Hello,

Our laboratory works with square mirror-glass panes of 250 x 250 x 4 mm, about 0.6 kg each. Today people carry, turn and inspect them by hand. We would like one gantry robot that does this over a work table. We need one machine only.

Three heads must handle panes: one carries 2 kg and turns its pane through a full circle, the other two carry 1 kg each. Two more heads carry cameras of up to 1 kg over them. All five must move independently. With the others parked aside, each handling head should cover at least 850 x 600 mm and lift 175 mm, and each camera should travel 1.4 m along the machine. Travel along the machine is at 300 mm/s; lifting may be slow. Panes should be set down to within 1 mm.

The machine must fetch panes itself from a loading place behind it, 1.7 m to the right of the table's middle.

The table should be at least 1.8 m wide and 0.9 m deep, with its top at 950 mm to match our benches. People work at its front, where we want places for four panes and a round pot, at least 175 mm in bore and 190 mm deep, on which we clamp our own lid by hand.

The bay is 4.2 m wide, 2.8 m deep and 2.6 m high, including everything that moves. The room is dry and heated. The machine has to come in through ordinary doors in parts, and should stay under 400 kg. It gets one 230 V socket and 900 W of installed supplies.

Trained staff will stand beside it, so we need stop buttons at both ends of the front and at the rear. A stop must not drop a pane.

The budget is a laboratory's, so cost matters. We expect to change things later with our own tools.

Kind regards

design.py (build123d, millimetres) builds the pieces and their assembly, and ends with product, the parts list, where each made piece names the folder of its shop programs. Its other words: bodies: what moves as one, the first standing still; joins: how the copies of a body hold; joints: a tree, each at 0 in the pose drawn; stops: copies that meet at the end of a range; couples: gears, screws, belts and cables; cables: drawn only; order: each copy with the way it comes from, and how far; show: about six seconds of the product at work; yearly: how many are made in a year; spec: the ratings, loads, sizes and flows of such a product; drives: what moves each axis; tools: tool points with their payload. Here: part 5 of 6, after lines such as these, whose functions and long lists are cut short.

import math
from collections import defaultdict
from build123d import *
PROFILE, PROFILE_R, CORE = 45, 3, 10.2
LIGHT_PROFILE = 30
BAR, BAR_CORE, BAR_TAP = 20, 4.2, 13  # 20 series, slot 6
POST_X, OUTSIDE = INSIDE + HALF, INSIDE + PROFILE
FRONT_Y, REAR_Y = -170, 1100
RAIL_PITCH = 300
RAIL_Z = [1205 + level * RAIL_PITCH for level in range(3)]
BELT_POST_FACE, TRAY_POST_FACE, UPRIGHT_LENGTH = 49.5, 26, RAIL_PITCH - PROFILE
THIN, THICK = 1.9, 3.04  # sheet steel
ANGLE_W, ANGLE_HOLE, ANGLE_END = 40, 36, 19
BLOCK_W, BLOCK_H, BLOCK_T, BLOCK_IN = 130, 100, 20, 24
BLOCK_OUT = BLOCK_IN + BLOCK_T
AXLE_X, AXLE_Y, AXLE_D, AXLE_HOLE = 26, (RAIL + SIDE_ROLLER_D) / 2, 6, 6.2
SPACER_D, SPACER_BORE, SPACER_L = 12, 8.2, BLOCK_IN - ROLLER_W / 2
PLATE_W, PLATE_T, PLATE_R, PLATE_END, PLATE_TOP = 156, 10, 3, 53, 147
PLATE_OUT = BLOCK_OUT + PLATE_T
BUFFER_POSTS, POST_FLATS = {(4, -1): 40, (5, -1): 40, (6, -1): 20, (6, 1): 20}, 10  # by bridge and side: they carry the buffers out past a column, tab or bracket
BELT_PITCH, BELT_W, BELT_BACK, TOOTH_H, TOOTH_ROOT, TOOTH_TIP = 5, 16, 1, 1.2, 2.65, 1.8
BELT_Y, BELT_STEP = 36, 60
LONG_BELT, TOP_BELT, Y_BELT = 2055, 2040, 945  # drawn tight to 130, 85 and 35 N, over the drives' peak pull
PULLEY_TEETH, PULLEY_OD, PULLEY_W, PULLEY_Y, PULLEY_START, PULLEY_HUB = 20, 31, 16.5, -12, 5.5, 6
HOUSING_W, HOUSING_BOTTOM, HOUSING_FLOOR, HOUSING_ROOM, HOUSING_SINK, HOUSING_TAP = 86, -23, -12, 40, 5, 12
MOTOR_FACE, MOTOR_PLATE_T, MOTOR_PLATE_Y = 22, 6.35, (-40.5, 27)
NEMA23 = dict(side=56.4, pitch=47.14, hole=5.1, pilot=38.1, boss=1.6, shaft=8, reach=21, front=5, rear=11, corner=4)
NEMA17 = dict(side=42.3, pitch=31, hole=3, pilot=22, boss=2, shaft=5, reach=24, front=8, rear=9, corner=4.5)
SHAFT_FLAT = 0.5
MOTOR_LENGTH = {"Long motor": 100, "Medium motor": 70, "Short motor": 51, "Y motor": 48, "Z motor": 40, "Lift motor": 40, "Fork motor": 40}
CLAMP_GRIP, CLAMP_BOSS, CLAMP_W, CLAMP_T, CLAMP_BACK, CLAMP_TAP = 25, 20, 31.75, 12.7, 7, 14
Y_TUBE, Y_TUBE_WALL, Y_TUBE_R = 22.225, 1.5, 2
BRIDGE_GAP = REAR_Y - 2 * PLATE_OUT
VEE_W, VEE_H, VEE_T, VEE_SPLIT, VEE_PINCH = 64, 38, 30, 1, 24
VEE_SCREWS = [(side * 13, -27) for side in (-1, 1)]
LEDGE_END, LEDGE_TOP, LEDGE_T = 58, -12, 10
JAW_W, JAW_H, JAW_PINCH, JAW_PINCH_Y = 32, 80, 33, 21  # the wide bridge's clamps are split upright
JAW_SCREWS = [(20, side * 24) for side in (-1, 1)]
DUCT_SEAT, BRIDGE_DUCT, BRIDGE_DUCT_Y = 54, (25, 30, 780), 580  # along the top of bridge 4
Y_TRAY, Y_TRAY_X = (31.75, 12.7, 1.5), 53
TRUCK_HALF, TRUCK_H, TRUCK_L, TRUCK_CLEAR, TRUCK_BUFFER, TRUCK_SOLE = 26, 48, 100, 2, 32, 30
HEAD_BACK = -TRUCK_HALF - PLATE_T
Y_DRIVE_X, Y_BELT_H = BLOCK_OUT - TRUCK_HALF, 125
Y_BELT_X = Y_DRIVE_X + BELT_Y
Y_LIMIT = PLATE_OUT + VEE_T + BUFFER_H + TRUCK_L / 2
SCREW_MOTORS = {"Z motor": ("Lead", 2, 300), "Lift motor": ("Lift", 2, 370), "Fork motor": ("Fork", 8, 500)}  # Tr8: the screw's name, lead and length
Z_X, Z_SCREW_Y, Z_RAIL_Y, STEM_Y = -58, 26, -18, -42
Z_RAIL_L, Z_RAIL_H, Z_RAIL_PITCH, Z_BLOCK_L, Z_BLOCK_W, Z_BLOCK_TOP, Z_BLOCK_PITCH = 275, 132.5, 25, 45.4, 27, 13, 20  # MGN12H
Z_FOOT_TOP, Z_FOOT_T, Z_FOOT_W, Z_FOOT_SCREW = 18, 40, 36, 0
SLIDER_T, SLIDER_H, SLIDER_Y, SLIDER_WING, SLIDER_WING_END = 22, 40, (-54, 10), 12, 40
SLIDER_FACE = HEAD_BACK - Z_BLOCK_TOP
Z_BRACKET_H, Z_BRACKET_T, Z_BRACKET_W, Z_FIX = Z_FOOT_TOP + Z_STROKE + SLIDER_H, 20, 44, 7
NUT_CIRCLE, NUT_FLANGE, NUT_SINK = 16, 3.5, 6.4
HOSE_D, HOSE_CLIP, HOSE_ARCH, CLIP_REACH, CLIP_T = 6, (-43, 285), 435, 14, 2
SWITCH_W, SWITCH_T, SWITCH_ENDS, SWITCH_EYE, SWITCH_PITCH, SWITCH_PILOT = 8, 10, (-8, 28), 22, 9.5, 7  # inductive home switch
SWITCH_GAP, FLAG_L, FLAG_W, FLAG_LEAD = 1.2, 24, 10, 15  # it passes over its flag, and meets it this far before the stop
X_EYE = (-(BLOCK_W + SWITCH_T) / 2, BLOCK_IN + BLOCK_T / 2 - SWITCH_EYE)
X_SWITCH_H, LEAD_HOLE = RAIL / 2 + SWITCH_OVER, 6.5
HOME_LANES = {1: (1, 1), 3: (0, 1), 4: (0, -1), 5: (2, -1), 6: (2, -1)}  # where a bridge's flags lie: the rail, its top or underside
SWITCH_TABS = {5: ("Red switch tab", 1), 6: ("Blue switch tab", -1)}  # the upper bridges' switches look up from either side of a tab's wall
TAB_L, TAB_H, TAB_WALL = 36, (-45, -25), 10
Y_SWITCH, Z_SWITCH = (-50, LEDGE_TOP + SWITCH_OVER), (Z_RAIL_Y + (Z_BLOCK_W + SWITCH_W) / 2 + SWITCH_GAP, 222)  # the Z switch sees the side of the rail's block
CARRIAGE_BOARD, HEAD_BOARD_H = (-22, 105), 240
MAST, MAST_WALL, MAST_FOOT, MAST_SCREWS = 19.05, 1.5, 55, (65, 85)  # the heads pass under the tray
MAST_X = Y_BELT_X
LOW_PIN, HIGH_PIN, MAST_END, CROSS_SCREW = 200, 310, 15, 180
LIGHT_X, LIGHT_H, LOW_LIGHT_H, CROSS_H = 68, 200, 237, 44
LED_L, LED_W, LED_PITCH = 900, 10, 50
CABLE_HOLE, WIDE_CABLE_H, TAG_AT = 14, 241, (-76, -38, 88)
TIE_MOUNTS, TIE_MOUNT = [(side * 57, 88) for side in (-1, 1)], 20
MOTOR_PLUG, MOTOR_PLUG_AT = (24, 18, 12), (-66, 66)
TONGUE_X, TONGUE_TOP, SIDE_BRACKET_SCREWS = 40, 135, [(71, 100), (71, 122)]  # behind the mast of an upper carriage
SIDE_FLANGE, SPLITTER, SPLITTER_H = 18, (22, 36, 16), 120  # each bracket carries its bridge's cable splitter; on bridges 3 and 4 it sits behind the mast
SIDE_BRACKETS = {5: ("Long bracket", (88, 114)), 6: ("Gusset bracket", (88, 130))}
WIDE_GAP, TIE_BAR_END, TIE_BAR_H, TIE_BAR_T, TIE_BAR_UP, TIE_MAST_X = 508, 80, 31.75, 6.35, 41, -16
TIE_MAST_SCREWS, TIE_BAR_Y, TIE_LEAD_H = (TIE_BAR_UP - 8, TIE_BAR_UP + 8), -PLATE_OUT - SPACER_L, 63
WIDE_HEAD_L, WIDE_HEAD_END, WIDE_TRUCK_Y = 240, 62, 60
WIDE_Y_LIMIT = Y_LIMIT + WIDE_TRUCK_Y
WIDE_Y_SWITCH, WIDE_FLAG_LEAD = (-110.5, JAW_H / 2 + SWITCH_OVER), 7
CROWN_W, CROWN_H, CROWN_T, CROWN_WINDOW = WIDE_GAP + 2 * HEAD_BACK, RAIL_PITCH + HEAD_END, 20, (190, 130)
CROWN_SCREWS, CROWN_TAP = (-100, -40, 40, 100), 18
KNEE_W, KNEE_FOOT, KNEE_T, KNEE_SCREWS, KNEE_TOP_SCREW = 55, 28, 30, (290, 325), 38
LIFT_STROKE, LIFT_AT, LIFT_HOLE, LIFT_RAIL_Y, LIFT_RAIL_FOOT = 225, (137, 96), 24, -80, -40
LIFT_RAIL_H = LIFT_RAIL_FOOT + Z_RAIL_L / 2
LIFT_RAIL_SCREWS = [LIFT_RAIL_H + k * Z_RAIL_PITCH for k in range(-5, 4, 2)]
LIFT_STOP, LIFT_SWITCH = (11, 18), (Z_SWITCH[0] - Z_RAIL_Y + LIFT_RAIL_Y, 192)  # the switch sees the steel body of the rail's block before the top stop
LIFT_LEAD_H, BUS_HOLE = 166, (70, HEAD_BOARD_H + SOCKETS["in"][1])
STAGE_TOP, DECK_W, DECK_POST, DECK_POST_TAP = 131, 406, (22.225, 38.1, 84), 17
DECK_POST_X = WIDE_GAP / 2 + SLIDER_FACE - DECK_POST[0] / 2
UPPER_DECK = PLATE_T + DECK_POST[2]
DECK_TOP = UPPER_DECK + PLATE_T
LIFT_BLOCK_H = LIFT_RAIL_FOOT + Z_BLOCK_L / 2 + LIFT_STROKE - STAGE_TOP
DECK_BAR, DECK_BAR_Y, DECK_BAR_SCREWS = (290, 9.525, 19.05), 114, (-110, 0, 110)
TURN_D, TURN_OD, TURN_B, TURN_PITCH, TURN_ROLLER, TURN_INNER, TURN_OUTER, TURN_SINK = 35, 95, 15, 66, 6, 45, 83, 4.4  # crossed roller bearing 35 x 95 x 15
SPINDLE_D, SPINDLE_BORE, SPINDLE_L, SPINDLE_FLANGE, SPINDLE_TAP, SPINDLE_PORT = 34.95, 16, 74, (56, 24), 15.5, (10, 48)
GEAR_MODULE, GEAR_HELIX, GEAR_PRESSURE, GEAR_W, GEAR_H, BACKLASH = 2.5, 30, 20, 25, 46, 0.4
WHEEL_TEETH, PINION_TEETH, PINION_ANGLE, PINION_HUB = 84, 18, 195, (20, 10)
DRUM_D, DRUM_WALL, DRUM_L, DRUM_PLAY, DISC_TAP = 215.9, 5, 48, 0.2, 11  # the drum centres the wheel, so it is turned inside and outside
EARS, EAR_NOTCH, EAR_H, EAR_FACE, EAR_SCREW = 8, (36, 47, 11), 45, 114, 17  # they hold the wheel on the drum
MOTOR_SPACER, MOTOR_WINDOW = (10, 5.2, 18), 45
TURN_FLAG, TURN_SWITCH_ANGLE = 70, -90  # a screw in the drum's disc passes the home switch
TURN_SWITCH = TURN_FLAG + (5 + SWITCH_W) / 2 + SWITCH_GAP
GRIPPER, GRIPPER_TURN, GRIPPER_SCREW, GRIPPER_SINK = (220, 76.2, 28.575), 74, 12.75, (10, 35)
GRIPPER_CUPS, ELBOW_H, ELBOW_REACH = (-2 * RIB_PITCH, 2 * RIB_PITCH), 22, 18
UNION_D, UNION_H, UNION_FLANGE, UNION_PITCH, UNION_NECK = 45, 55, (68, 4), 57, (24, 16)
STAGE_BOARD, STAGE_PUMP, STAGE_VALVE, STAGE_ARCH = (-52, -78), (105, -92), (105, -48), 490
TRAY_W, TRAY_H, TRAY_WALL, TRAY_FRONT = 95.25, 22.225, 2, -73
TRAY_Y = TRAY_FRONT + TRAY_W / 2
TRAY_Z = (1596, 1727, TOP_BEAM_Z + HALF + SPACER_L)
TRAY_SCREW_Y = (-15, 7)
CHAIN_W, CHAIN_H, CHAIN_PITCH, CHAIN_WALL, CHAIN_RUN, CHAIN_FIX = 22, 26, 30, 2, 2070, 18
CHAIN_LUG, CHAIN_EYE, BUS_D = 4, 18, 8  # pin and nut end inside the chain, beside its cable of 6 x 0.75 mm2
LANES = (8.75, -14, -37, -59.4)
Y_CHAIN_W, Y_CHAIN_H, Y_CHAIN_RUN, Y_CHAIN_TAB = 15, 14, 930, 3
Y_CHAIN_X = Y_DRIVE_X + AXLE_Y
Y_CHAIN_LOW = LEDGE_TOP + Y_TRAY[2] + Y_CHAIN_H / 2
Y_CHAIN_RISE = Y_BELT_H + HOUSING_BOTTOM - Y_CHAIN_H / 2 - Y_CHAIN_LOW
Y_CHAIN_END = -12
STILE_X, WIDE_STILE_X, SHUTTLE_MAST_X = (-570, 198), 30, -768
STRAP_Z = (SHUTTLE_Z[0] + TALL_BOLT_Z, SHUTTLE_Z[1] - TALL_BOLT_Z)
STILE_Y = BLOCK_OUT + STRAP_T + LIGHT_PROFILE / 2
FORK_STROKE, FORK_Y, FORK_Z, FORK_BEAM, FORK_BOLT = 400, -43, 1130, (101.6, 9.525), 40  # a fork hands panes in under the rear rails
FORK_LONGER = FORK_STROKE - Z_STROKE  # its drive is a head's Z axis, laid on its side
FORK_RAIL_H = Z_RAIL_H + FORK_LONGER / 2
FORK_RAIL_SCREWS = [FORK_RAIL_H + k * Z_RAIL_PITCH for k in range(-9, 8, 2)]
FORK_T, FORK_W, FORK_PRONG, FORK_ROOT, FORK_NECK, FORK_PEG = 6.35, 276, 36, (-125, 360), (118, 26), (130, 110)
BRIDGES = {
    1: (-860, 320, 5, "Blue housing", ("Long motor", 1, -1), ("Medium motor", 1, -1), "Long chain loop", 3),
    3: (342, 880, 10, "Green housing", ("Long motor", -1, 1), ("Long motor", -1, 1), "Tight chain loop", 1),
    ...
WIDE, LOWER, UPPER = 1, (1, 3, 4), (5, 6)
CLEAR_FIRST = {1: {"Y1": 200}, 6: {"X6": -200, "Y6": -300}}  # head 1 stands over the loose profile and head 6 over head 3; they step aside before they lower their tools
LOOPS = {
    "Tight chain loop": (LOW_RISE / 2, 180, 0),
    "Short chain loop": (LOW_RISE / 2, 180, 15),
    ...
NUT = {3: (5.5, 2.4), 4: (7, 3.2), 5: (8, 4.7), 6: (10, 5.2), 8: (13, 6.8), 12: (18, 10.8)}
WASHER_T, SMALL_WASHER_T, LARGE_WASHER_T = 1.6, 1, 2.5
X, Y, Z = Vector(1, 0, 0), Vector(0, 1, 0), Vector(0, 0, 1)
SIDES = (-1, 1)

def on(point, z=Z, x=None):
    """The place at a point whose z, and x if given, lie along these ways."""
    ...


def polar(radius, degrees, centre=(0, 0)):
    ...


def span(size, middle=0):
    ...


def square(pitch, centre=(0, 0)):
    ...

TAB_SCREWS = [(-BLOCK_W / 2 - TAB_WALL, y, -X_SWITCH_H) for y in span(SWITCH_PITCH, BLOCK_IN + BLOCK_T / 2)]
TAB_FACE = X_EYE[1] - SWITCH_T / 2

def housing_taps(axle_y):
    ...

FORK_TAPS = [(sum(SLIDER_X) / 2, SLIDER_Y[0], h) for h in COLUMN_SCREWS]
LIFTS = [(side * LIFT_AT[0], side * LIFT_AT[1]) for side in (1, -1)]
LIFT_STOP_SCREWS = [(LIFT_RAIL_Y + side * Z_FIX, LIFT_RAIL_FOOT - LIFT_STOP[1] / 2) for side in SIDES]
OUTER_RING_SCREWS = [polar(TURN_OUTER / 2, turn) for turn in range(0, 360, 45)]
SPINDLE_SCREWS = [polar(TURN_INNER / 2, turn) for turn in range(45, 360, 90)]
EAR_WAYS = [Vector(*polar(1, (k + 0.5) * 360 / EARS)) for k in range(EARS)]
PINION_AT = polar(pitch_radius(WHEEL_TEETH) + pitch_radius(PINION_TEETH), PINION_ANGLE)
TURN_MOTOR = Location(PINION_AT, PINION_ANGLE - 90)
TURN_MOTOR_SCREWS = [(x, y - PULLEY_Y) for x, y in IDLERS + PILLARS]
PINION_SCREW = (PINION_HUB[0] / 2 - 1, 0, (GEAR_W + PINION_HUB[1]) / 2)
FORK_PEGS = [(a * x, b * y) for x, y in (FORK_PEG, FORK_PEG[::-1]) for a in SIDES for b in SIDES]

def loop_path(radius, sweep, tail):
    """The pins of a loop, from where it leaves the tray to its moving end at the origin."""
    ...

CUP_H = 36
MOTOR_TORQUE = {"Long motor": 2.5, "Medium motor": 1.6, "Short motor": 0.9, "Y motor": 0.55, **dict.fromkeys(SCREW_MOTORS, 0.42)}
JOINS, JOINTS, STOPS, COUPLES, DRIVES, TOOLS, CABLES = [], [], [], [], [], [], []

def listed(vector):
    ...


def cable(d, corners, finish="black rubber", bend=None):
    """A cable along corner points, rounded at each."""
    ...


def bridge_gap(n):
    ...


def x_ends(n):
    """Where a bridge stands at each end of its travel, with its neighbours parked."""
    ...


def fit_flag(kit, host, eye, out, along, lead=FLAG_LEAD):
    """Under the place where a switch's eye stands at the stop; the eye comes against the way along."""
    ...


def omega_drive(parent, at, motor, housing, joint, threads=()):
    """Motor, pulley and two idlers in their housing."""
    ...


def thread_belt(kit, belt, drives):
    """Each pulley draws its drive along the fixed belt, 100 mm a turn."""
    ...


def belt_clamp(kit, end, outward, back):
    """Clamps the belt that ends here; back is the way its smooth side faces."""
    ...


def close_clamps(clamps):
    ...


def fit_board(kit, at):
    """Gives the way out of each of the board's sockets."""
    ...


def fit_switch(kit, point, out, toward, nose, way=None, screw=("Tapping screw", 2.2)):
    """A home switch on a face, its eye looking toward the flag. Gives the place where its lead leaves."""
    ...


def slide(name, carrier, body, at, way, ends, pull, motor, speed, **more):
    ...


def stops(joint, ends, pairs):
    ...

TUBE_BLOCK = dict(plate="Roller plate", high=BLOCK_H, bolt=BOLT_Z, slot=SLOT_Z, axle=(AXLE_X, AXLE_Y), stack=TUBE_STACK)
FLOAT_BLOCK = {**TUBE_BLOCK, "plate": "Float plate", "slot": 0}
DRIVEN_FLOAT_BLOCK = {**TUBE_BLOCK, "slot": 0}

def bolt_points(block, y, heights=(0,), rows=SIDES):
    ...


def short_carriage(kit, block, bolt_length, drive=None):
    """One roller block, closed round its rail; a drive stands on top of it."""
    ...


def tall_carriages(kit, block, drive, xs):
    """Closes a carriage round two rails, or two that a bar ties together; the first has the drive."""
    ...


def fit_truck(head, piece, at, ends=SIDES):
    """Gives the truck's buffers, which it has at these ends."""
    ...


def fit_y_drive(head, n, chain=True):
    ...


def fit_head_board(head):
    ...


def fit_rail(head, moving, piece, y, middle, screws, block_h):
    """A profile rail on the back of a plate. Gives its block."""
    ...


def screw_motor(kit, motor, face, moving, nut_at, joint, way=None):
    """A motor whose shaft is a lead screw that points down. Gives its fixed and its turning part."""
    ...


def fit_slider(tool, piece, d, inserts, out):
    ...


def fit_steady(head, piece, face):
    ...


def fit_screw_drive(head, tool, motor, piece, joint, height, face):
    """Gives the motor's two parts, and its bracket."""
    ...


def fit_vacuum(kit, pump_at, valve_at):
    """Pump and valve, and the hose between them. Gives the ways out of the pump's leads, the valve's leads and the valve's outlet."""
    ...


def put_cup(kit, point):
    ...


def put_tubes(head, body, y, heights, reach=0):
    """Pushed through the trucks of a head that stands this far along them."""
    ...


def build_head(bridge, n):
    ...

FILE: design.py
# ---- wide head


def fit_turntable(stage):
    """Bearing, spindle, the wheel on its drum, and the gripper. Gives the wheel."""
    table, top = stage.seen_from(Rot(0, 0, GRIPPER_TURN), "turntable"), SPINDLE_FLANGE[1]
    stage.step([stage.lay("Turn outer ring", on((0, 0, 0), -Z)), table.lay("Turn inner ring", on((0, 0, 0), -Z))], -Z)
    stage.screw("Cap screw", 4, 20, [(*at, TURN_SINK - TURN_B) for at in OUTER_RING_SCREWS], -Z, locked=True)
    table.put("Spindle", [on((0, 0, top), -Z)], Z, SPINDLE_L)
    drum = table.aside("drum", Pos(0, 0, GEAR_H))
    drum.put("Drum disc", [Pos(0, 0, top - GEAR_H)])
    drum.screw("Cap screw", 5, 20, [(-TURN_FLAG, 0, top + PLATE_T - GEAR_H)], Z, locked=True)
    drum.put("Drum", way=Z)
    wheel = drum.put("Helical wheel", way=Z, travel=DRUM_L + 5)[0]
    for way in EAR_WAYS:
        for h, length in ((-EAR_SCREW, 20), (EAR_SCREW, 12)):
            drum.screw("Button screw", 4, length, [way * EAR_FACE + Z * h], way, locked=True)
    table.fit(drum, Z)
    table.screw("Cap screw", 4, 45, [(*at, top + PLATE_T) for at in SPINDLE_SCREWS], Z, locked=True)
    gripper, high = table.aside("gripper", Pos(0, 0, top - SPINDLE_L)), GRIPPER[1]
    block = gripper.put("Ribbed gripper", [on((0, 0, -high / 2), -Y)])[0]
    for side, x in zip(SIDES, GRIPPER_CUPS):
        put_cup(gripper, (x, 0, -high))
        gripper.put("Hose elbow", [on((x, 0, 0), Z, X * -side)], Z)
        down = table.route((side * 2.5, 0, DECK_TOP - UNION_NECK[1]), (side * 2.5, 0, top - SPINDLE_PORT[1]))
        cable(4, down + gripper.route((x - side * ELBOW_REACH, 0, ELBOW_H)), "red plastic")  # vacuum hose
    table.fit(gripper, -Z)
    table.screw("Cap screw", 5, 55, [(side * GRIPPER_SCREW, 0, top - SPINDLE_L - high + GRIPPER_SINK[1]) for side in SIDES], -Z, locked=True, travel=high + 20)
    JOINTS.append({"name": "C1", "type": "hinge", "on": stage.body, "moves": table.body, "at": listed(stage.point(Z * (-TURN_B / 2))), "axis": listed(Z), "range": [-180, 180]})
    TOOLS.append({"on": block, "at": listed(gripper.point((0, 0, -high - CUP_H))), "payload_kg": 2})
    return wheel


def fit_turn_drive(deck, wheel):
    """The motor hangs through the upper deck; the pinion on its shaft has a tooth in a gap of the wheel."""
    ratio, face_h = WHEEL_TEETH / PINION_TEETH, UPPER_DECK - MOTOR_SPACER[2]
    in_mesh = Location(PINION_AT, PINION_ANGLE + 180 - (GRIPPER_TURN - PINION_ANGLE + 180 / WHEEL_TEETH) * ratio)
    drive, face = deck.aside("turn drive", TURN_MOTOR), on((0, 0, face_h), -Z)
    rotor = drive.seen_from(TURN_MOTOR.inverse() * in_mesh, "pinion")
    _, stator, shaft = drive.step([drive.lay("Y motor caps", face), drive.lay("Y motor stator", face), rotor.lay("Y motor shaft", face)])
    drive.put("Y motor plate", [Pos(0, -PULLEY_Y, face_h - MOTOR_PLATE_T)], -Z)
    drive.screw("Cap screw", 3, 10, [(*at, face_h - MOTOR_PLATE_T) for at in square(NEMA17["pitch"])], -Z, locked=True)
    gear = rotor.aside("pinion", Pos(0, 0, GEAR_H))
    pinion = gear.put("Pinion")[0]
    gear.inserts(4, [PINION_SCREW], X, pinion)
    rotor.fit(gear, -Z)
    rotor.screw("Set screw", 4, 8, [(NEMA17["shaft"] / 2 - SHAFT_FLAT + 8, 0, GEAR_H + PINION_SCREW[2])], X, locked=True)
    seat = deck.seen_from(TURN_MOTOR)
    seat.stack("Motor spacer", [(*at, UPPER_DECK) for at in TURN_MOTOR_SCREWS], -Z)
    seat.fit(drive, -Z)
    seat.screw("Button screw", 5, 35, [(*at, DECK_TOP) for at in TURN_MOTOR_SCREWS], Z)
    JOINTS.append({"name": rotor.body, "type": "hinge", "on": deck.body, "moves": rotor.body, "at": listed(rotor.point(Z * face_h)), "axis": listed(Z)})
    COUPLES.append({"follows": rotor.body, "drive": "C1", "ratio": -ratio, "between": [pinion, wheel]})
    torque = 0.9 * ratio * MOTOR_TORQUE["Y motor"] / 2
    DRIVES.append({"joint": "C1", "by": [stator, shaft], "rated": round(torque, 1), "peak": round(1.6 * torque, 1), "speed": 180})
    return seat.route(*[(0, -reach, face_h + MOTOR_LENGTH["Y motor"] - 5) for reach in (NEMA17["side"] / 2, 45)])


def build_stage(head, lowered):
    """Two decks on four posts; the two posts that the rails carry come with the head's sides."""
    stage = head.aside("stage", Pos(0, 0, STAGE_TOP - lowered), f"slide {WIDE}")
    stage.put("Lower deck")
    stage.put("Deck bar", [Pos(0, side * DECK_BAR_Y, -DECK_BAR[2]) for side in SIDES], -Z)
    stage.screw("Cap screw", 4, 30, [(x, side * DECK_BAR_Y, -DECK_BAR[2]) for x in DECK_BAR_SCREWS for side in SIDES], -Z)
    home = stage.seen_from(Rot(0, 0, TURN_SWITCH_ANGLE))
    switch = fit_switch(home, (TURN_SWITCH, SWITCH_EYE, PLATE_T), Z, -X, -Y)
    wheel = fit_turntable(stage)
    free = [(side * DECK_POST_X, -side * LIFT_RAIL_Y) for side in SIDES]
    stage.stack("Deck post", [(*at, PLATE_T) for at in free], Z)
    deck = stage.aside("upper deck")
    stage.deck = deck.put("Upper deck", [Pos(0, 0, UPPER_DECK)])[0]
    motor = fit_turn_drive(deck, wheel)
    top = deck.seen_from(Pos(0, 0, DECK_TOP))
    top.put("Rotary union", way=Z)
    top.screw("Cap screw", 4, 12, [(x, 0, UNION_FLANGE[1]) for x in span(UNION_PITCH)], Z)
    pump, valve, outlet = fit_vacuum(top, Location(STAGE_PUMP, 180), Location(STAGE_VALVE, 180))
    stage.sockets = sockets = fit_board(top, Pos(*STAGE_BOARD, 0))
    stage.reached(Z * DECK_TOP).fit(deck, Vector(*polar(1, PINION_ANGLE)), 6)  # helical teeth go into mesh from the side
    screw_posts(stage, free)
    cable(HOSE_D, outlet + top.route((*STAGE_VALVE, UNION_H + 35), (0, 0, UNION_H + 35), (0, 0, UNION_H + 8)))  # vacuum hose
    cable(4, sockets["motor b"] + motor[::-1])
    cable(2.5, sockets["load"] + top.route((0, -70, 50)) + pump[::-1], "red plastic")
    cable(3.5, sockets["gripper"] + valve[::-1], "grey rubber")
    lead, edge = SWITCH_EYE + 25, WIDE_HEAD_L / 2 + 6
    cable(2.5, switch + home.route((TURN_SWITCH, lead, PLATE_T + 5), (edge, lead, PLATE_T + 5), (edge, lead, DECK_TOP + 38)) + sockets["switch a"][::-1], "red plastic")
    return stage


def screw_posts(stage, points):
    for h, out in ((0, -Z), (DECK_TOP, Z)):
        stage.stack("Washer M6", [(*at, h) for at in points], out, 20)
        stage.screw("Cap screw", 6, 25, [Vector(*at, h) + out * WASHER_T for at in points], out, locked=True)


def build_head_side(head, stage, turn):
    """A side plate with its trucks, Y drive, lift rail and board, in the axes of its own tubes."""
    side = head.aside("head side", Rot(0, 0, turn) * Pos(WIDE_GAP / 2, 0, 0))
    side.put("Wide side plate", [on((HEAD_BACK, 0, 0), X)])
    fit_y_drive(side, WIDE, chain=not turn)
    moving = side.seen_from(Pos(0, 0, head.local(stage.at.position).Z), stage.body)
    side.block = fit_rail(side, moving, "Z rail", LIFT_RAIL_Y, LIFT_RAIL_H, LIFT_RAIL_SCREWS, LIFT_BLOCK_H)
    lift_switch = fit_switch(side, (HEAD_BACK, *LIFT_SWITCH), -X, -Y, Z)
    y_switch = fit_switch(side, (-TRUCK_HALF, *WIDE_Y_SWITCH), X, -Z, -Y)
    moving.put("Deck post", [Pos(DECK_POST_X - WIDE_GAP / 2, LIFT_RAIL_Y, PLATE_T)], -X)
    moving.screw("Cap screw", 3, 25, [(SLIDER_FACE - DECK_POST[0], *at) for at in square(Z_BLOCK_PITCH, (LIFT_RAIL_Y, LIFT_BLOCK_H))], -X, locked=True)
    side.knee = side.put("Crown knee", [Pos(HEAD_BACK, 0, 0)], -X)[0]
    side.stop = side.stack("Lift stop", [(HEAD_BACK, LIFT_RAIL_Y, LIFT_STOP_SCREWS[0][1])], -X)[0]
    side.screw("Tapping screw", 3.5, 19, [(-TRUCK_HALF, *at) for at in [(0, h) for h in KNEE_SCREWS] + LIFT_STOP_SCREWS], X)
    side.buffers = [fit_truck(side, "Upper truck", Pos(0, end * WIDE_TRUCK_Y, RAIL_PITCH), [end])[0] for end in SIDES]
    fit_truck(side, "Lower truck", Rot(180, 0, 0), [])
    sockets = fit_head_board(side)
    outside, inside, y = SWITCH_T / 2 - TRUCK_HALF, HEAD_BACK - SWITCH_T / 2, LIFT_SWITCH[0]
    cable(2.5, sockets["switch a"] + side.route((16, -75, 222), (outside, -75, 190), (outside, -75, WIDE_Y_SWITCH[1])) + y_switch, "red plastic")
    cable(2.5, sockets["switch b"] + side.route((16, y, 228), (0, y, LIFT_LEAD_H), (inside, y, LIFT_LEAD_H)) + lift_switch, "red plastic")
    x, h = LIFT_AT[0] - WIDE_GAP / 2 + NEMA17["side"] / 2, CROWN_H + CROWN_T + MOTOR_LENGTH["Lift motor"] - 5
    cable(4, sockets["motor a"] + side.route((TRUCK_HALF + 6, 60, 215), (TRUCK_HALF + 6, LIFT_AT[1], h - 30), (x + 40, LIFT_AT[1], h), (x, LIFT_AT[1], h)))
    return side


def build_wide_head(bridge):
    """A portal between two pairs of tubes; two lead screws lift the stage in it, and the stage turns the gripper."""
    _, y, lowered = BRIDGES[WIDE][:3]
    head = bridge.aside("wide head", Pos(WIDE_GAP / 2, y, 0), f"head {WIDE}")
    stage = build_stage(head, lowered)
    head.fit(stage)
    lifted = head.seen_from(Pos(0, 0, STAGE_TOP - lowered), stage.body)
    right, left = head.sides = [build_head_side(head, stage, turn) for turn in (0, 180)]
    for side in head.sides:
        head.fit(side, side.way(X))
    screw_posts(lifted, [(side * DECK_POST_X, side * LIFT_RAIL_Y) for side in SIDES])
    crown = head.aside("crown", Pos(0, 0, CROWN_H))
    crown.put("Crown")
    for at in LIFTS:
        motor = screw_motor(crown, "Lift motor", (*at, CROWN_T), lifted, on((*at, DECK_TOP + NUT_FLANGE), -Z, Y), "Z1", Z)
        crown.stack("Washer M3", [(*hole, 0) for hole in square(NEMA17["pitch"], at)], -Z)
        crown.screw("Cap screw", 3, 25, [(*hole, -0.5) for hole in square(NEMA17["pitch"], at)], -Z, locked=True)
    head.fit(crown, Z, SCREW_MOTORS["Lift motor"][2] + 5)
    for side, (x, at), along in zip(head.sides, LIFTS, (y, REAR_Y - y)):
        face = head.seen_from(head.at.inverse() * side.at)
        face.screw("Button screw", 6, 25, [(-TRUCK_HALF, place, CROWN_H + CROWN_T / 2) for place in CROWN_SCREWS], X, locked=True)
        face.screw("Tapping screw", 3.5, 32, [(HEAD_BACK - KNEE_TOP_SCREW, 0, CROWN_H + CROWN_T)], Z)
        lifted.reached(Y * at).screw("Cap screw", 3, 16, [(place, at, UPPER_DECK) for place in span(NUT_CIRCLE, x)], -Z, locked=True)
        put_tubes(face, bridge.body, along, (0, RAIL_PITCH), WIDE_TRUCK_Y)
    ends = (lowered - LIFT_STROKE, lowered)
    slide("Z1", head.body, stage.body, stage.point((WIDE_GAP / 2 + SLIDER_FACE, LIFT_RAIL_Y, LIFT_BLOCK_H)), Z, ends, 300, motor, 20, after=CLEAR_FIRST[WIDE])  # two motors count as one drive
    stops("Z1", ends, [(right.block, right.stop), (stage.deck, right.knee)])
    (reach, h), under, inside = BUS_HOLE, CROWN_H - 8, HEAD_BACK - 30
    leaving, coming = ([(14, side * reach, h), (inside, side * reach, h)] for side in SIDES)
    cable(BUS_D, right.sockets["out"] + right.route(*leaving, (inside - 30, -reach, under)) + left.route((inside - 30, reach, under), *coming[::-1]) + left.sockets["in"][::-1])
    drop = head.local(stage.sockets["in"][1][1])
    arch = head.route((-75, 45, h + 15), (-75, 45, STAGE_ARCH), (drop.X, drop.Y, STAGE_ARCH))  # it stands in the crown's window, and sinks by half of the stroke
    cable(BUS_D, left.sockets["out"] + left.route(*leaving) + arch + stage.sockets["in"][:1], bend=45)
    return head


# ---- bridges


def both_ends(kit, gap=0):
    """The kit as seen from the front rail, and from the rear one."""
    return [kit, kit.seen_from(Pos(gap, REAR_Y, 0) * Rot(0, 0, 180))]


def fit_buffers(end, x, side, heights, post):
    seats = [Vector(x + side * BLOCK_W / 2, BLOCK_IN + BLOCK_T / 2, h) for h in heights]
    if post:
        end.stack(f"Buffer post {post}", seats, X * side, 20)
    return end.stack("Carriage buffer", [seat + X * (side * post) for seat in seats], X * side, 20)[-1]


def fit_switch_tab(carriage, n):
    piece, lane = SWITCH_TABS[n]
    tab = carriage.aside("switch tab")
    tab.put(piece)
    lead = fit_switch(tab, (X_EYE[0] - SWITCH_EYE, lane * TAB_FACE, -X_SWITCH_H), Y * lane, Z, X, way=Z)
    carriage.fit(tab, -X, 20)
    carriage.screw("Tapping screw", 2.2, 16, TAB_SCREWS, -X)
    return lead


def build_carriages(frame, n):
    """Closes a bridge's carriages round the rails. Each of its tracks is a tube, or two above each other, between two end plates."""
    x, _, _, housing, *motors, _, _ = BRIDGES[n]
    top, gap, (level, face) = RAIL_PITCH if n in LOWER else 0, bridge_gap(n), HOME_LANES[n]
    heights, xs = sorted({0, top}), sorted({0, gap})
    bridge = frame.seen_from(Pos(x, 0, RAIL_Z[0] if top else RAIL_Z[2]), f"bridge {n}")
    bridge.top, bridge.drives, bridge.switches, bridge.switch_h = top, [], [], RAIL_Z[level] - bridge.at.position.Z + face * X_SWITCH_H
    bridge.tracks = [bridge.seen_from(Pos(gap, 0, 0)), both_ends(bridge)[1]] if gap else [bridge]
    for rear, (end, (motor, belt, up)) in enumerate(zip(both_ends(bridge, gap), motors)):
        if top:
            drive = omega_drive(end, on((0, 0, RAIL_PITCH / 2 + belt * BELT_STEP), Z * up, X * up), motor, housing, f"X{n}")
            drive.belt = belt
            tall_carriages(end, FLOAT_BLOCK if rear else TUBE_BLOCK, drive, xs)
        else:
            drive = omega_drive(bridge, on((0, rear * REAR_Y, BLOCK_H / 2 - HOUSING_BOTTOM), Z, -X), motor, housing, f"X{n}", housing_taps(AXLE_Y))
            short_carriage(end, DRIVEN_FLOAT_BLOCK if rear else TUBE_BLOCK, 110, drive)
        bridge.drives.append(drive)
        buffers = [fit_buffers(end, at, side, heights, BUFFER_POSTS.get((n, -side if rear else side), 0)) for at, side in zip((0, gap), SIDES)]
        if not rear:
            bridge.buffers = buffers
        if top:
            left = X if rear else -X
            bridge.switches.append(fit_switch(end.reached(left * BAR, Y * VEE_W), left * (BLOCK_W / 2) + (0, BLOCK_IN + BLOCK_T / 2, bridge.switch_h), left, Z * -face, -Y))
        else:
            bridge.switches.append(fit_switch_tab(bridge.seen_from(Pos(0, rear * REAR_Y, 0)), n))
    plates = iter(["Wide inner plate"] * 3 + ["Wide board plate"] if gap else ["Lower front plate", "Lower inner plate"] if top else ["Upper front plate", "Upper inner plate"])
    for track in bridge.tracks:
        for end, y, way in zip(both_ends(track), (PLATE_OUT, REAR_Y - BLOCK_OUT), (Y, -Y)):
            track.put(next(plates), [on((0, y, 0), -Y)], way)
            end.stack("Flange nut M8", bolt_points(TUBE_BLOCK, PLATE_OUT, heights), Y)
    return bridge


def fit_y_tray(track, x, h, duct=False):
    kit = track.aside("Y tray", Pos(x, 0, h))
    tray = kit.put("Y tray", [on((0, REAR_Y / 2, 0), Z, Y)])
    if duct:
        JOINS.append([*kit.stack("Bridge duct", [(0, BRIDGE_DUCT_Y, Y_TRAY[2])], Z), *tray, "glue"])
    track.fit(kit, X, 50)
    track.reached(Z * Y_TRAY[1], X * VEE_W).screw("Tapping screw", 3.5, 13, [(x, at, h + Y_TRAY[2]) for at in span(BRIDGE_GAP - VEE_T, REAR_Y / 2)], Z)


def fit_y_chain(track):
    head, start = track.head, Vector(Y_CHAIN_X, (REAR_Y - Y_CHAIN_RUN) / 2, Y_CHAIN_LOW)
    fit_y_tray(track, Y_TRAY_X, LEDGE_TOP)
    track.step([track.lay("Y chain run", on(start, Z, Y)), head.lay("Y chain loop", on((Y_CHAIN_X, Y_CHAIN_END, Y_CHAIN_LOW + Y_CHAIN_RISE), Z, Y))], in_place="threaded")
    track.screw("Cap screw", 3, 8, [start + (0, CHAIN_FIX, CHAIN_WALL - Y_CHAIN_H / 2)], Z)
    track.reached(X * VEE_W).stack("Lock nut M3", [(start.X, start.Y + CHAIN_FIX, LEDGE_TOP)], -Z, 10)
    track.seen_from(Pos(track.local(head.at.position)), head.body).screw("Button screw", 6, 12, [(Y_CHAIN_X, -AXLE_X, Y_BELT_H + HOUSING_BOTTOM - Y_CHAIN_TAB)], -Z)


def build_bridge(frame, n):
    bridge, y = build_carriages(frame, n), BRIDGES[n][1]
    bridge.head = head = build_head(bridge, n)
    for h in sorted({0, bridge.top}):
        seats = []
        for end in both_ends(bridge):
            under = end.reached(Z * -VEE_H, X * -(LEDGE_END + Y_TUBE))
            seats += under.put("Vee seat", [on((0, PLATE_OUT, h), Y, -X)], Y)
            under.stack("Washer M5", [(at, PLATE_OUT + VEE_T, h + up) for at, up in VEE_SCREWS], Y)
            under.screw("Cap screw", 5, 40, [(at, PLATE_OUT + VEE_T + SMALL_WASHER_T, h + up) for at, up in VEE_SCREWS], Y)
        if not h:
            bridge.fit(head, Z, bridge.top + PLATE_TOP + 270)
            low_seats = seats
        for end in both_ends(bridge):
            end.reached(Z * VEE_H, X * -(LEDGE_END + Y_TUBE)).put("Duct cap" if h and n == 4 else "Vee cap", [on((0, PLATE_OUT, h), Y, -X)], Y)
            end.screw("Cap screw", 5, 90, [(side * VEE_PINCH, PLATE_OUT + VEE_T / 2, h + VEE_H) for side in SIDES], Z)
            end.reached(Y * VEE_T, X * -(LEDGE_END + Y_TUBE)).stack("Lock nut M5", [(side * VEE_PINCH, PLATE_OUT + VEE_T / 2, h - VEE_H) for side in SIDES], -Z, 20)
    reach = (Y_LIMIT - y, REAR_Y - Y_LIMIT - y)
    fit_flag(bridge.reached(X * -VEE_W), low_seats[0], (HEAD_BACK - SWITCH_T / 2 - SWITCH_GAP, Y_LIMIT + Y_SWITCH[0] - SWITCH_EYE, LEDGE_TOP), Z, Y)
    slide(f"Y{n}", bridge.body, head.body, head.at.position, Y, reach, head.drive.pull, head.drive.motor, 300)
    stops(f"Y{n}", reach, zip(head.buffers, low_seats))
    fit_y_chain(bridge)
    if n == 4:
        fit_y_tray(bridge, 0, RAIL_PITCH + DUCT_SEAT, duct=True)
    return bridge


def fit_jaws(end, h, ledge):
    """Two jaws close on a tube's end; the one on the side of the ledge carries the tray. Gives the left one."""
    jaws, pinch = [], [Vector(0, PLATE_OUT + JAW_PINCH_Y, h + side * JAW_PINCH) for side in SIDES]
    for side in SIDES:
        piece = "Vee jaw" if side != ledge else "Front ledge jaw" if ledge > 0 else "Rear ledge jaw"
        beside_tube = end.reached(X * (side * PLATE_W / 2))
        jaws += beside_tube.put(piece, [on((0, PLATE_OUT, h), Y, X * side)], Y)
        beside_tube.stack("Washer M5", [(side * x, PLATE_OUT + VEE_T, h + up) for x, up in JAW_SCREWS], Y)
        beside_tube.screw("Cap screw", 5, 40, [(side * x, PLATE_OUT + VEE_T + SMALL_WASHER_T, h + up) for x, up in JAW_SCREWS], Y)
    end.screw("Cap screw", 5, 70, [point + X * JAW_W for point in pinch], X, locked=True, travel=PLATE_W)
    end.stack("Nut M5", [point - X * JAW_W for point in pinch], -X)
    return jaws[0]


def build_wide_bridge(frame):
    bridge, y = build_carriages(frame, WIDE), BRIDGES[WIDE][1]
    head, right = build_wide_head(bridge), bridge.tracks[0]
    bridge.fit(head, Z, bridge.top + PLATE_TOP + 100)
    for track, side in zip(bridge.tracks, head.sides):
        track.head = side
        track.jaws = [[fit_jaws(end, h, ledge if track is right and not h else 0) for end, ledge in zip(both_ends(track), (1, -1))] for h in (0, RAIL_PITCH)]
        fit_flag(track.reached(X * -VEE_W), track.jaws[0][0], (SWITCH_T / 2 - TRUCK_HALF + SWITCH_GAP, WIDE_Y_LIMIT + WIDE_Y_SWITCH[0] - SWITCH_EYE, JAW_H / 2), Z, Y, WIDE_FLAG_LEAD)
    reach = (WIDE_Y_LIMIT - y, REAR_Y - WIDE_Y_LIMIT - y)
    slide("Y1", bridge.body, head.body, right.head.point(Z * RAIL_PITCH), Y, reach, 2 * right.head.drive.pull, right.head.drive.motor, 200)  # two motors count as one drive
    stops("Y1", reach, zip(right.head.buffers, right.jaws[1]))
    fit_y_chain(right)
    return bridge


def dress_bridge(bridge, n):
    """Masts, Y belts, board, lights and cables."""
    top, mast_front, first = bridge.top, BLOCK_OUT - MAST, PLATE_OUT + CLAMP_BOSS
    for end, side in zip(both_ends(bridge), () if n == WIDE else (1, -1) if top else (1,)):
        end.put("Low mast" if top else "High mast", [Pos(side * MAST_X, BLOCK_OUT - MAST / 2, top)], X * side)
        end.screw("Button screw", 5, 30, [(side * MAST_X, mast_front, top + h) for h in MAST_SCREWS], -Y)
    for track in bridge.tracks:
        clamps = [belt_clamp(track.reached(X * -(PLATE_W + VEE_T)), (Y_BELT_X, at, Y_BELT_H), out, -X) for at, out in ((first, -Y), (first + Y_BELT, Y))]
        track.screw("Cap screw", 5, 20 if top else 40, [(Y_BELT_X, BLOCK_OUT if top else mast_front, Y_BELT_H)], -Y, locked=True)
        track.screw("Cap screw", 5, 25, [(Y_BELT_X, REAR_Y - BLOCK_OUT, Y_BELT_H)], Y, locked=True)
        thread_belt(track, track.lay("Y belt", on((Y_BELT_X, first + Y_BELT / 2, Y_BELT_H - BELT_W / 2), Z, -Y)), [track.head.drive])
        close_clamps(clamps)
    y, out = (PLATE_OUT, Y) if n == WIDE else (REAR_Y - PLATE_OUT, -Y)
    bridge.sockets = fit_board(bridge.reached(*([out * BAR] if n == WIDE else []), X * -(VEE_T if n == WIDE else PLATE_W)), on((CARRIAGE_BOARD[0], y, top + CARRIAGE_BOARD[1]), out, Z.cross(out)))
    if top:
        fit_lights(bridge, n)
        wire_lower_bridge(bridge, n)
    else:
        wire_upper_bridge(bridge, fit_side_bracket(bridge, n))


def along_tie(bridge, socket, k):
    """From the wide bridge's board over its plate, and beside the tie bar to the second carriage."""
    x, y, over, low = bridge.local(bridge.sockets[socket][1][1]).X, TIE_BAR_Y + 9 + 6 * k, RAIL_PITCH + PLATE_TOP + 14, RAIL_PITCH + TIE_LEAD_H
    riser = WIDE_GAP + Y_BELT_X + 19 - 2 * k
    return bridge.sockets[socket] + bridge.route((x, 96, over), (x, 33, over), (x, 33, low), (x, y, low), (riser, y, low), (riser, 96, low))


def fit_light(track, x, h, colour, lead, end=1):
    light = track.aside("light", Pos(x, REAR_Y / 2, h))
    JOINS.append([*light.put("Light bar", [on((0, 0, 0), Z, Y)]), *light.put(f"{colour} LED strip", [on((0, 0, -BAR / 2), -Z, Y)], -Z), "glue"])
    track.fit(light, X if x > 0 else -X, 40)
    for y, out in ((BLOCK_OUT, -Y), (REAR_Y - BLOCK_OUT, Y)):
        track.screw("Cap screw", 5, 20, [(x, y, h)], out)
    pad = Vector(x, REAR_Y / 2 + end * (LED_L / 2 - 4), h - BAR / 2 - 1.5)
    cable(2.5, lead + track.route(pad - Z * 14, pad))


def fit_lights(bridge, n):
    load, under = bridge.sockets["load"], BAR / 2 + 15.5
    if n == WIDE:
        right, left = bridge.tracks
        fit_light(right, Y_BELT_X, LOW_LIGHT_H, "Red", along_tie(bridge, "load", 3) + right.route((Y_BELT_X + 18, 104, LOW_LIGHT_H - under)), end=-1)
        fit_light(left, Y_BELT_X, LOW_LIGHT_H, "Green", load + bridge.route(*[(-Y_BELT_X - 18, 104, h) for h in (RAIL_PITCH + 80, LOW_LIGHT_H - under)]))
        return
    for end, side, y in zip(both_ends(bridge), (1, -1), (PLATE_OUT, REAR_Y - BLOCK_OUT)):
        bridge.put("Light yoke", [on((0, y, RAIL_PITCH), -Y)], Y * side)
        end.screw("Button screw", 5, 30, [(side * MAST_X, BLOCK_OUT - MAST, RAIL_PITCH + CROSS_SCREW)], -Y)
    for side, colour in zip(SIDES, ("Green", "Red") if n % 2 else ("Red", "Green")):
        fit_light(bridge, side * LIGHT_X, RAIL_PITCH + LIGHT_H, colour, load + bridge.route((side * (LIGHT_X - 18), REAR_Y - 104, RAIL_PITCH + LIGHT_H - under)))


def put_splitter(kit, point):
    kit.step([kit.lay(piece, on(point, Y)) for piece in ("Cable splitter", "Splitter contacts")], Y)


def fit_side_bracket(bridge, n):
    """Beside the mast of an upper carriage. Gives the ways out of its splitter's two lower sockets."""
    (piece, (x, h)), (_, high, deep) = SIDE_BRACKETS[n], SPLITTER
    bracket = bridge.aside("side bracket", Pos(0, PLATE_OUT, 0))
    bracket.put(piece)
    put_splitter(bracket, (x, THIN, h))
    bracket.screw("Button screw", 5, 25, [(x, THIN + deep, h)], Y)
    bracket.stack("Washer M5", [(x, 0, h)], -Y)
    bracket.stack("Nut M5", [(x, -SMALL_WASHER_T, h)], -Y)
    bridge.fit(bracket, X)
    bridge.reached(X * VEE_W).screw("Button screw", 5, 12, [(at, PLATE_OUT + THIN, up) for at, up in SIDE_BRACKET_SCREWS], Y, travel=2 * deep)
    y = THIN + deep / 2
    bridge.inlet = bracket.route((x, y, h + high / 2), (x, y, h + 90))
    return [bracket.route((at, y, h - high / 2), (at, y, 55)) for at in span(10, x)]


LEAD_LANE, THIN_LANE, RISER = Y_TRAY_X + 11, Y_TRAY_X + 6.5, Y_BELT_X + 16  # beside the Y chain, and outside the Y belt
NEAR, FAR = PLATE_OUT + 38, REAR_Y - PLATE_OUT - 38
BUS_DROP_Y = PLATE_OUT + 18  # a narrow bridge's bus comes down close to its plate, before the reach of the next head


def wire_y_chain(track, way):
    head, high = track.head, Y_CHAIN_LOW + Y_CHAIN_RISE
    bight = [(Y_CHAIN_X, Y_CHAIN_END + y, high + h) for y, h in loop_path(Y_CHAIN_RISE / 2, 180, 10)[:-1]]
    cable(BUS_D, way + track.route((Y_CHAIN_X, 102, 48), (Y_CHAIN_X, 102, Y_CHAIN_LOW))
          + head.route(*bight, (Y_CHAIN_X - 8, -58, high - 8), (Y_CHAIN_X - 14, -55, 269)) + head.sockets["in"][::-1], "grey rubber")

def wide_leads(bridge):
    """From the board at the front. Gives the ways to the front motor's two pairs, the front switch, the rear motor, the rear switch and the Y chain."""
    sockets, track = bridge.sockets, bridge.tracks[0]
    bus, power, sense = (along_tie(bridge, name, k) for k, name in enumerate(("out", "motor b", "switch b")))
    power += track.route((RISER - 1, NEAR, 30), (LEAD_LANE, NEAR, -7), (LEAD_LANE, FAR, -7), (RISER - 4, FAR, 100), (RISER - 4, FAR, 200), (0, FAR, 200))
    sense += track.route((RISER + 2, 88, 30), (THIN_LANE, 88, -8), (THIN_LANE, FAR, -8), (THIN_LANE, FAR, 48), *[(x, REAR_Y - PLATE_OUT - 5, 48) for x in (THIN_LANE, X_EYE[0])])
    pair = sockets["motor a"] + bridge.route((-Y_BELT_X, NEAR, WIDE_CABLE_H + 25))
    return pair, pair, sockets["switch a"], power, sense, bus + track.route((RISER + 3, 100, 95))


def narrow_leads(bridge, n):
    """The same from the board at the rear, which a splitter feeds along a light bar; the front's leads come back in the duct, or tied to the other bar."""
    sockets, (_, high, deep), h, bar = bridge.sockets, SPLITTER, RAIL_PITCH + SPLITTER_H, RAIL_PITCH + LIGHT_H
    beside_mast, y = bridge.reached(X * VEE_W), PLATE_OUT + deep / 2
    put_splitter(beside_mast, (MAST_X, PLATE_OUT, h))
    beside_mast.screw("Button screw", 5, 25, [(MAST_X, PLATE_OUT + deep, h)], Y)
    bridge.inlet = bridge.route((MAST_X, y, h + high / 2), (MAST_X, y, h + 52))

    def on_bar(side, d, up=0):
        return bridge.route(*[(side * (LIGHT_X - (BAR + d) / 2), at, bar + up) for at in (FAR, NEAR)])

    def forward(x, d):
        floor = RAIL_PITCH + DUCT_SEAT + 18
        return (bridge.route((x, FAR - 12, floor), (x, NEAR + 8, floor)) if n == 4 else on_bar(-1, d, x)) + bridge.route((-Y_BELT_X, NEAR, floor))

    outlets = [bridge.route((x, y, h - high / 2), (x, y, h - 45)) for x in span(10, MAST_X)]
    cable(BUS_D, outlets[0] + bridge.route((LIGHT_X / 2, NEAR, h - 45)) + on_bar(1, BUS_D)[::-1] + sockets["in"][::-1])
    pairs = [sockets["motor a"] + forward(x, 4.5) for x in (-5, 0)]
    sense = sockets["switch b"] + bridge.route((X_EYE[0], FAR + 2, RAIL_PITCH + 75), (X_EYE[0], REAR_Y - PLATE_OUT - 5, RAIL_PITCH + 48))
    return *pairs, sockets["switch a"] + forward(4, 2.5), sockets["motor b"], sense, outlets[1] + bridge.route(*[(RISER + 3, BUS_DROP_Y, up) for up in (h - 75, 95)])


def wire_lower_bridge(bridge, n):
    track, side = bridge.tracks[0], NEMA23["side"] / 2
    hole, hole_h = (0, WIDE_CABLE_H) if n == WIDE else (-Y_BELT_X, LOW_LIGHT_H)
    *pairs, home, power, sense, bus = wide_leads(bridge) if n == WIDE else narrow_leads(bridge, n)
    motor = bridge.local(bridge.drives[0].leads)
    left, right = (pair + bridge.route((x, NEAR, hole_h), (x, 0, hole_h)) for pair, x in zip(pairs, span(5, hole)))  # one pair of leads down each side
    plug_x, plug_h = MOTOR_PLUG_AT
    cable(4.5, left + bridge.route(*([(-Y_BELT_X, -18, hole_h)] if n == WIDE else []), (*TAG_AT[:2], 210), (*TAG_AT[:2], plug_h + MOTOR_PLUG[1] / 2)))
    cable(4.5, bridge.route((plug_x, MOTOR_PLUG[2] - BLOCK_OUT, plug_h), (plug_x, motor.Y, plug_h), motor - X * 44, motor - X * side))
    cable(4.5, right + bridge.route((TIE_MOUNTS[1][0], -18, hole_h), motor + X * 56, motor + X * side))
    JOINS.append([*bridge.reached(X * -2 * TIE_MOUNT).stack("Motor plug", [(plug_x, -BLOCK_OUT, plug_h)], Y, 6), *bridge.plate, "glue"])
    for way, (x, h) in zip(SIDES, TIE_MOUNTS):
        JOINS.append([*bridge.reached(X * (way * 2 * TIE_MOUNT)).stack("Tie mount", [(x, -BLOCK_OUT, RAIL_PITCH / 2 + h)], Y, 6), *bridge.plate, "glue"])  # a tie holds the leads to each
    bridge.step([bridge.lay("Cable tag", Pos(TAG_AT))], in_place="threaded")
    x, near, h = X_EYE[0], PLATE_OUT + 5, bridge.switch_h
    cable(2.5, home + bridge.route((x, 88, RAIL_PITCH + 48), (x, near, RAIL_PITCH + 48), (x, near, h)) + bridge.switches[0], "red plastic")
    motor = track.local(bridge.drives[1].leads)
    beside_motor = [(-Y_BELT_X, motor.Y, hole_h)] if n == WIDE else []
    cable(5, power + track.route((hole, FAR, hole_h), (hole, motor.Y, hole_h), *beside_motor, motor - X * Y_BELT_X, motor - X * side))
    cable(2.5, sense + track.route((x, REAR_Y - near, h)) + bridge.switches[1], "red plastic")
    wire_y_chain(track, bus)


def wire_upper_bridge(bridge, outlets):
    """The splitter at the front feeds the head and the board at the rear, whose leads come forward again in the tray."""
    sockets, side, above, out = bridge.sockets, NEMA23["side"] / 2, PLATE_TOP + 24, -BLOCK_W / 2 - TAB_L - 6
    front, rear = (bridge.local(drive.leads) for drive in bridge.drives)
    wire_y_chain(bridge, outlets[0])
    cable(BUS_D, outlets[1] + bridge.route((RISER + 3, BUS_DROP_Y, 12), (LEAD_LANE - 1.5, 170, 4), (LEAD_LANE - 1.5, FAR, 0), (RISER + 2, FAR, 90), (RISER + 2, FAR, 155), (20, FAR, 155)) + sockets["in"][::-1], "grey rubber")
    cable(5, sockets["motor b"] + bridge.route((-58, FAR + 4, above), (-58, rear.Y, above), rear - X * 58, rear - X * side))
    forward = [(RISER - 4, FAR - 10, 66), (LEAD_LANE, FAR - 10, -7), (LEAD_LANE, NEAR, -7), (RISER - 2, NEAR, 100), (RISER - 2, NEAR, 150)]
    cable(5, sockets["motor a"] + bridge.route(*forward, (0, 50, above), (-52, front.Y, above), front - X * 52, front - X * side))
    lanes = [bridge.local(switch[0][1]).Y for switch in bridge.switches]
    forward = [(THIN_LANE, FAR - 4, 50), (THIN_LANE, FAR - 4, -8), (THIN_LANE, NEAR - 4, -8), (THIN_LANE, NEAR - 4, 56), (30, PLATE_OUT + 5, 56),
               (X_EYE[0], PLATE_OUT + 5, 56), (X_EYE[0], PLATE_OUT - 5, 10)]  # round the plate's edge, clear of the next carriage's bracket
    for socket, way, lane, switch in zip(("switch a", "switch b"), (forward, [(out, FAR + 4, 80)]), lanes, bridge.switches):
        cable(2.5, sockets[socket] + bridge.route(*way, (out, way[-1][1], -X_SWITCH_H), (out, lane, -X_SWITCH_H)) + switch, "red plastic")


def x_axes(bridges, row, beams):
    """Each bridge has its whole travel once head 5 has lifted its tool and its neighbours stand parked."""
    reach = {n: [x - BRIDGES[n][0] for x in x_ends(n)] for n in row}
    lefts, rights = [beams[0], *[bridges[n].buffers[1] for n in row]], [*[bridges[n].buffers[0] for n in row[1:]], beams[1]]
    for n, left, right in zip(row, lefts, rights):
        bridge, drives = bridges[n], bridges[n].drives
        parked = {"Z5": BRIDGES[5][2], **{f"X{other}": reach[other][other > n] for other in row if other != n}}
        slide(f"X{n}", "frame", bridge.body, bridge.at.position, X, reach[n], sum(drive.pull for drive in drives), drives[0].motor, 300, after=parked)  # two motors count as one drive
        stops(f"X{n}", reach[n], zip(bridge.buffers, (left, right)))


# ---- trays and chains


def fit_chain(frame, carrier, loop, path, lane, tray_z, x, mast, tapped=False, run="Chain run"):
    """Lays a chain in its tray and pins it to the mast that lies between two y. Gives the cable's way through it."""
    low = tray_z + TRAY_WALL + CHAIN_H / 2
    z, moving = low - path[0][1], frame.seen_from(body=carrier.body)
    toward = 1 if lane > mast[1] else -1
    outer, inner = mast if toward > 0 else mast[::-1]
    near, over_nut = lane - toward * CHAIN_W / 2, NUT[6][1] + 1.5
    far = near + toward * CHAIN_LUG
    length = 5 * math.ceil((abs(far - outer) + over_nut * (1 if tapped else 2)) / 5)
    moving.screw("Threaded rod", 6, length, [(x, far + toward * (over_nut - length), z)], Y * -toward)
    if not tapped:
        moving.stack("Nut M6", [(x, outer, z)], Y * -toward, 12)
    moving.stack("Nut M6", [(x, inner, z)], Y * toward, length)
    if abs(near - inner) > 2 * NUT[6][1]:
        moving.put("Nut M6", [on((x, near, z), Y * -toward)], Y * toward, length)
    frame.step([frame.lay(run, Pos(-CHAIN_RUN / 2, lane, low)), moving.lay(loop, Pos(x, lane, z))], in_place="threaded")
    frame.screw("Cap screw", 3, 8, [(CHAIN_FIX - CHAIN_RUN / 2, lane, tray_z + TRAY_WALL + CHAIN_WALL)], Z)
    frame.reached(X * PROFILE).stack("Lock nut M3", [(CHAIN_FIX - CHAIN_RUN / 2, lane, tray_z)], -Z, 10)
    moving.stack("Nut M6", [(x, far, z)], Y * toward, 30)
    ahead = (Vector(path[-1]) - Vector(path[-2])).normalized()
    beside_nut = [(x + u, lane + toward * (BUS_D + 1) / 2, z + v) for u, v in (path[-2], tuple(ahead * 60)[:2])]
    return frame.route((-OUTSIDE, lane, low)) + moving.route(*[(x + u, lane, z + v) for u, v in path[:-2]], *beside_nut)


def fit_tray(frame, z):
    seats = [(side * POST_X, y) for side in SIDES for y in TRAY_SCREW_Y]
    if z == TRAY_Z[2]:
        frame.slot_nuts(5, [(*at, z - SPACER_L) for at in seats], Z, Y)
        frame.stack("Roller spacer", [(*at, z - SPACER_L) for at in seats], Z)
        frame.put("Cable tray", [Pos(0, TRAY_Y, z)], Z, 160)
        frame.screw("Cap screw", 5, 35, [(*at, z + TRAY_WALL) for at in seats[:-1]], Z)
        frame.screw("Threaded rod", 5, 350, [(*seats[-1], z - SPACER_L - 12 + 350)], Z)
        frame.stack("Nut M5", [(*seats[-1], z + TRAY_WALL)], Z, 330)
        return
    for side, piece in zip(SIDES, ("Left tray bracket", "Right tray bracket")):
        seat = Vector(side * POST_X, TRAY_POST_FACE, z - ANGLE_HOLE)
        frame.slot_nuts(5, [seat], -Y, Z)
        frame.put(piece, [on((side * POST_X, TRAY_POST_FACE, z), -Z, -Y)], X * side, 60)
        frame.reached(Y * -PROFILE).screw("Button screw", 5, 12, [seat - Y * THIN], -Y)
    frame.step([frame.lay("Cable tray", Pos(0, TRAY_Y, z))], X, 2 * OUTSIDE + 20)
    head, nut, out = (z + TRAY_WALL, z - THIN, Z) if z == TRAY_Z[0] else (z - THIN, z + TRAY_WALL, -Z)  # the low heads face the chains
    from_front = frame.reached(Y * -2 * PROFILE)
    for at in seats[::-1]:
        (frame if out == Z else from_front).screw("Button screw", 5, 12, [(*at, head)], out)
    for at in seats:
        from_front.stack("Nut M5", [(*at, nut)], -out, TRAY_H)


def fit_bridge_chain(frame, bridge, n):
    x, *_, loop, lane = BRIDGES[n]
    pin, mast = MAST_X, (BLOCK_OUT - MAST, PLATE_OUT if bridge.top else BLOCK_OUT)
    if n == WIDE:
        pin, mast = WIDE_GAP / 2 + TIE_MAST_X, span(MAST, TIE_BAR_Y - TIE_BAR_T - MAST / 2)
    way = fit_chain(frame, bridge, loop, loop_path(*LOOPS[loop]), LANES[lane], TRAY_Z[0 if bridge.top else 2], x + pin, mast, n in (3, 4))
    out, over = bridge.local(way[-1][1]), bridge.top + PLATE_TOP + 16
    if n == WIDE:
        bar, side = RAIL_PITCH + TIE_LEAD_H, mast[1] + 8
        return way + bridge.route((out.X, mast[1], bar + 80), (out.X, mast[1], bar), (-40, side, bar), (-40, 33, bar), (-40, 33, over), (-40, NEAR, over)) + bridge.sockets["in"][::-1]
    return way + bridge.route(*([(X_EYE[0], out.Y, over + 8), (X_EYE[0], 64, over - 4)] if bridge.top else [(out.X, 64, out.Z)])) + bridge.inlet[::-1]


# ---- shuttle


def fit_fork(shuttle, sockets):
    """On the right of the first stile; drawn back, it passes behind the rear posts."""
    thick, face = FORK_BEAM[1], HEAD_BACK + FORK_BEAM[1]
    place = on((STILE_X[0] + LIGHT_PROFILE / 2 + face, FORK_Y, FORK_Z), Y, -X)
    beam = shuttle.aside("fork beam", place)
    beam.put("Fork beam", [on((face - thick, 0, 0), X)])
    tool = beam.seen_from(Pos(0, 0, Z_FOOT_TOP + FORK_STROKE), "fork")
    fit_rail(beam, tool, "Fork rail", Z_RAIL_Y, FORK_RAIL_H, FORK_RAIL_SCREWS, SLIDER_H / 2)
    switch = fit_switch(beam, (HEAD_BACK, Z_SWITCH[0], Z_SWITCH[1] + FORK_LONGER), -X, -Y, Z, screw=("Cap screw", 2))
    slider = fit_slider(tool, "Fork slider", 5, FORK_TAPS, -Y)
    foot = fit_steady(beam, "Fork foot", face)
    motor, bracket = fit_screw_drive(beam, tool, "Fork motor", "Fork bracket", "Y7", Z_BRACKET_H + FORK_LONGER, face)
    fork = tool.aside("fork", on((*FORK_TAPS[0][:2], SLIDER_H / 2), Y, -X) * Pos(-FORK_ROOT[0], -FORK_ROOT[1], 0))
    blade = fork.put("Pane fork", [Pos(0, 0, -FORK_T)])[0]
    fork.screw("Cap screw", 4, 6, [(*at, 0) for at in FORK_PEGS], Z)
    tool.fit(fork, -Y)
    tool.screw("Button screw", 5, 16, [Vector(point) - Y * FORK_T for point in FORK_TAPS], -Y)
    shuttle.fit(beam, X, 40)
    behind = shuttle.seen_from(place * Pos(face + LIGHT_PROFILE, 0, STILE_Y - FORK_Y))
    behind.stack("Washer M6", [(0, side * FORK_BOLT, 0) for side in SIDES], X)
    behind.screw("Cap screw", 6, 40, [(WASHER_T, side * FORK_BOLT, 0) for side in SIDES], X)
    slide("Y7", shuttle.body, tool.body, tool.point((SLIDER_FACE, Z_RAIL_Y, SLIDER_H / 2)), Y, (-FORK_STROKE, 0), 70, motor, 80)
    stops("Y7", (-FORK_STROKE, 0), [(slider, foot), (slider, bracket)])
    TOOLS.append({"on": blade, "at": listed(fork.at.position), "payload_kg": 1})
    end, top, stile = Z_BRACKET_H + Z_BRACKET_T + FORK_LONGER + MOTOR_LENGTH["Fork motor"] - 5, FORK_BEAM[0] / 2 + 5, STILE_Y - FORK_Y + LIGHT_PROFILE
    down = [(face + 36, STRAP_Z[1] - FORK_Z, stile), (face + 15, STRAP_Z[1] - FORK_Z - 100, stile - 11), (face + 15, top + 40, stile - 11), (face - 4, top, stile + 30)]
    cable(4, sockets["motor a"] + beam.route(*down, (face - 4, top, end - 50), (Z_X, top + 20, end), (Z_X, Z_SCREW_Y + NEMA17["side"] / 2, end)))
    lead = beam.local(switch[0][1]) - Z * 20
    cable(2.5, sockets["switch b"] + beam.route(*[Vector(point) - X * 4 for point in down], (face - 8, top, lead.Z), (lead.X, top, lead.Z), lead) + switch, "red plastic")
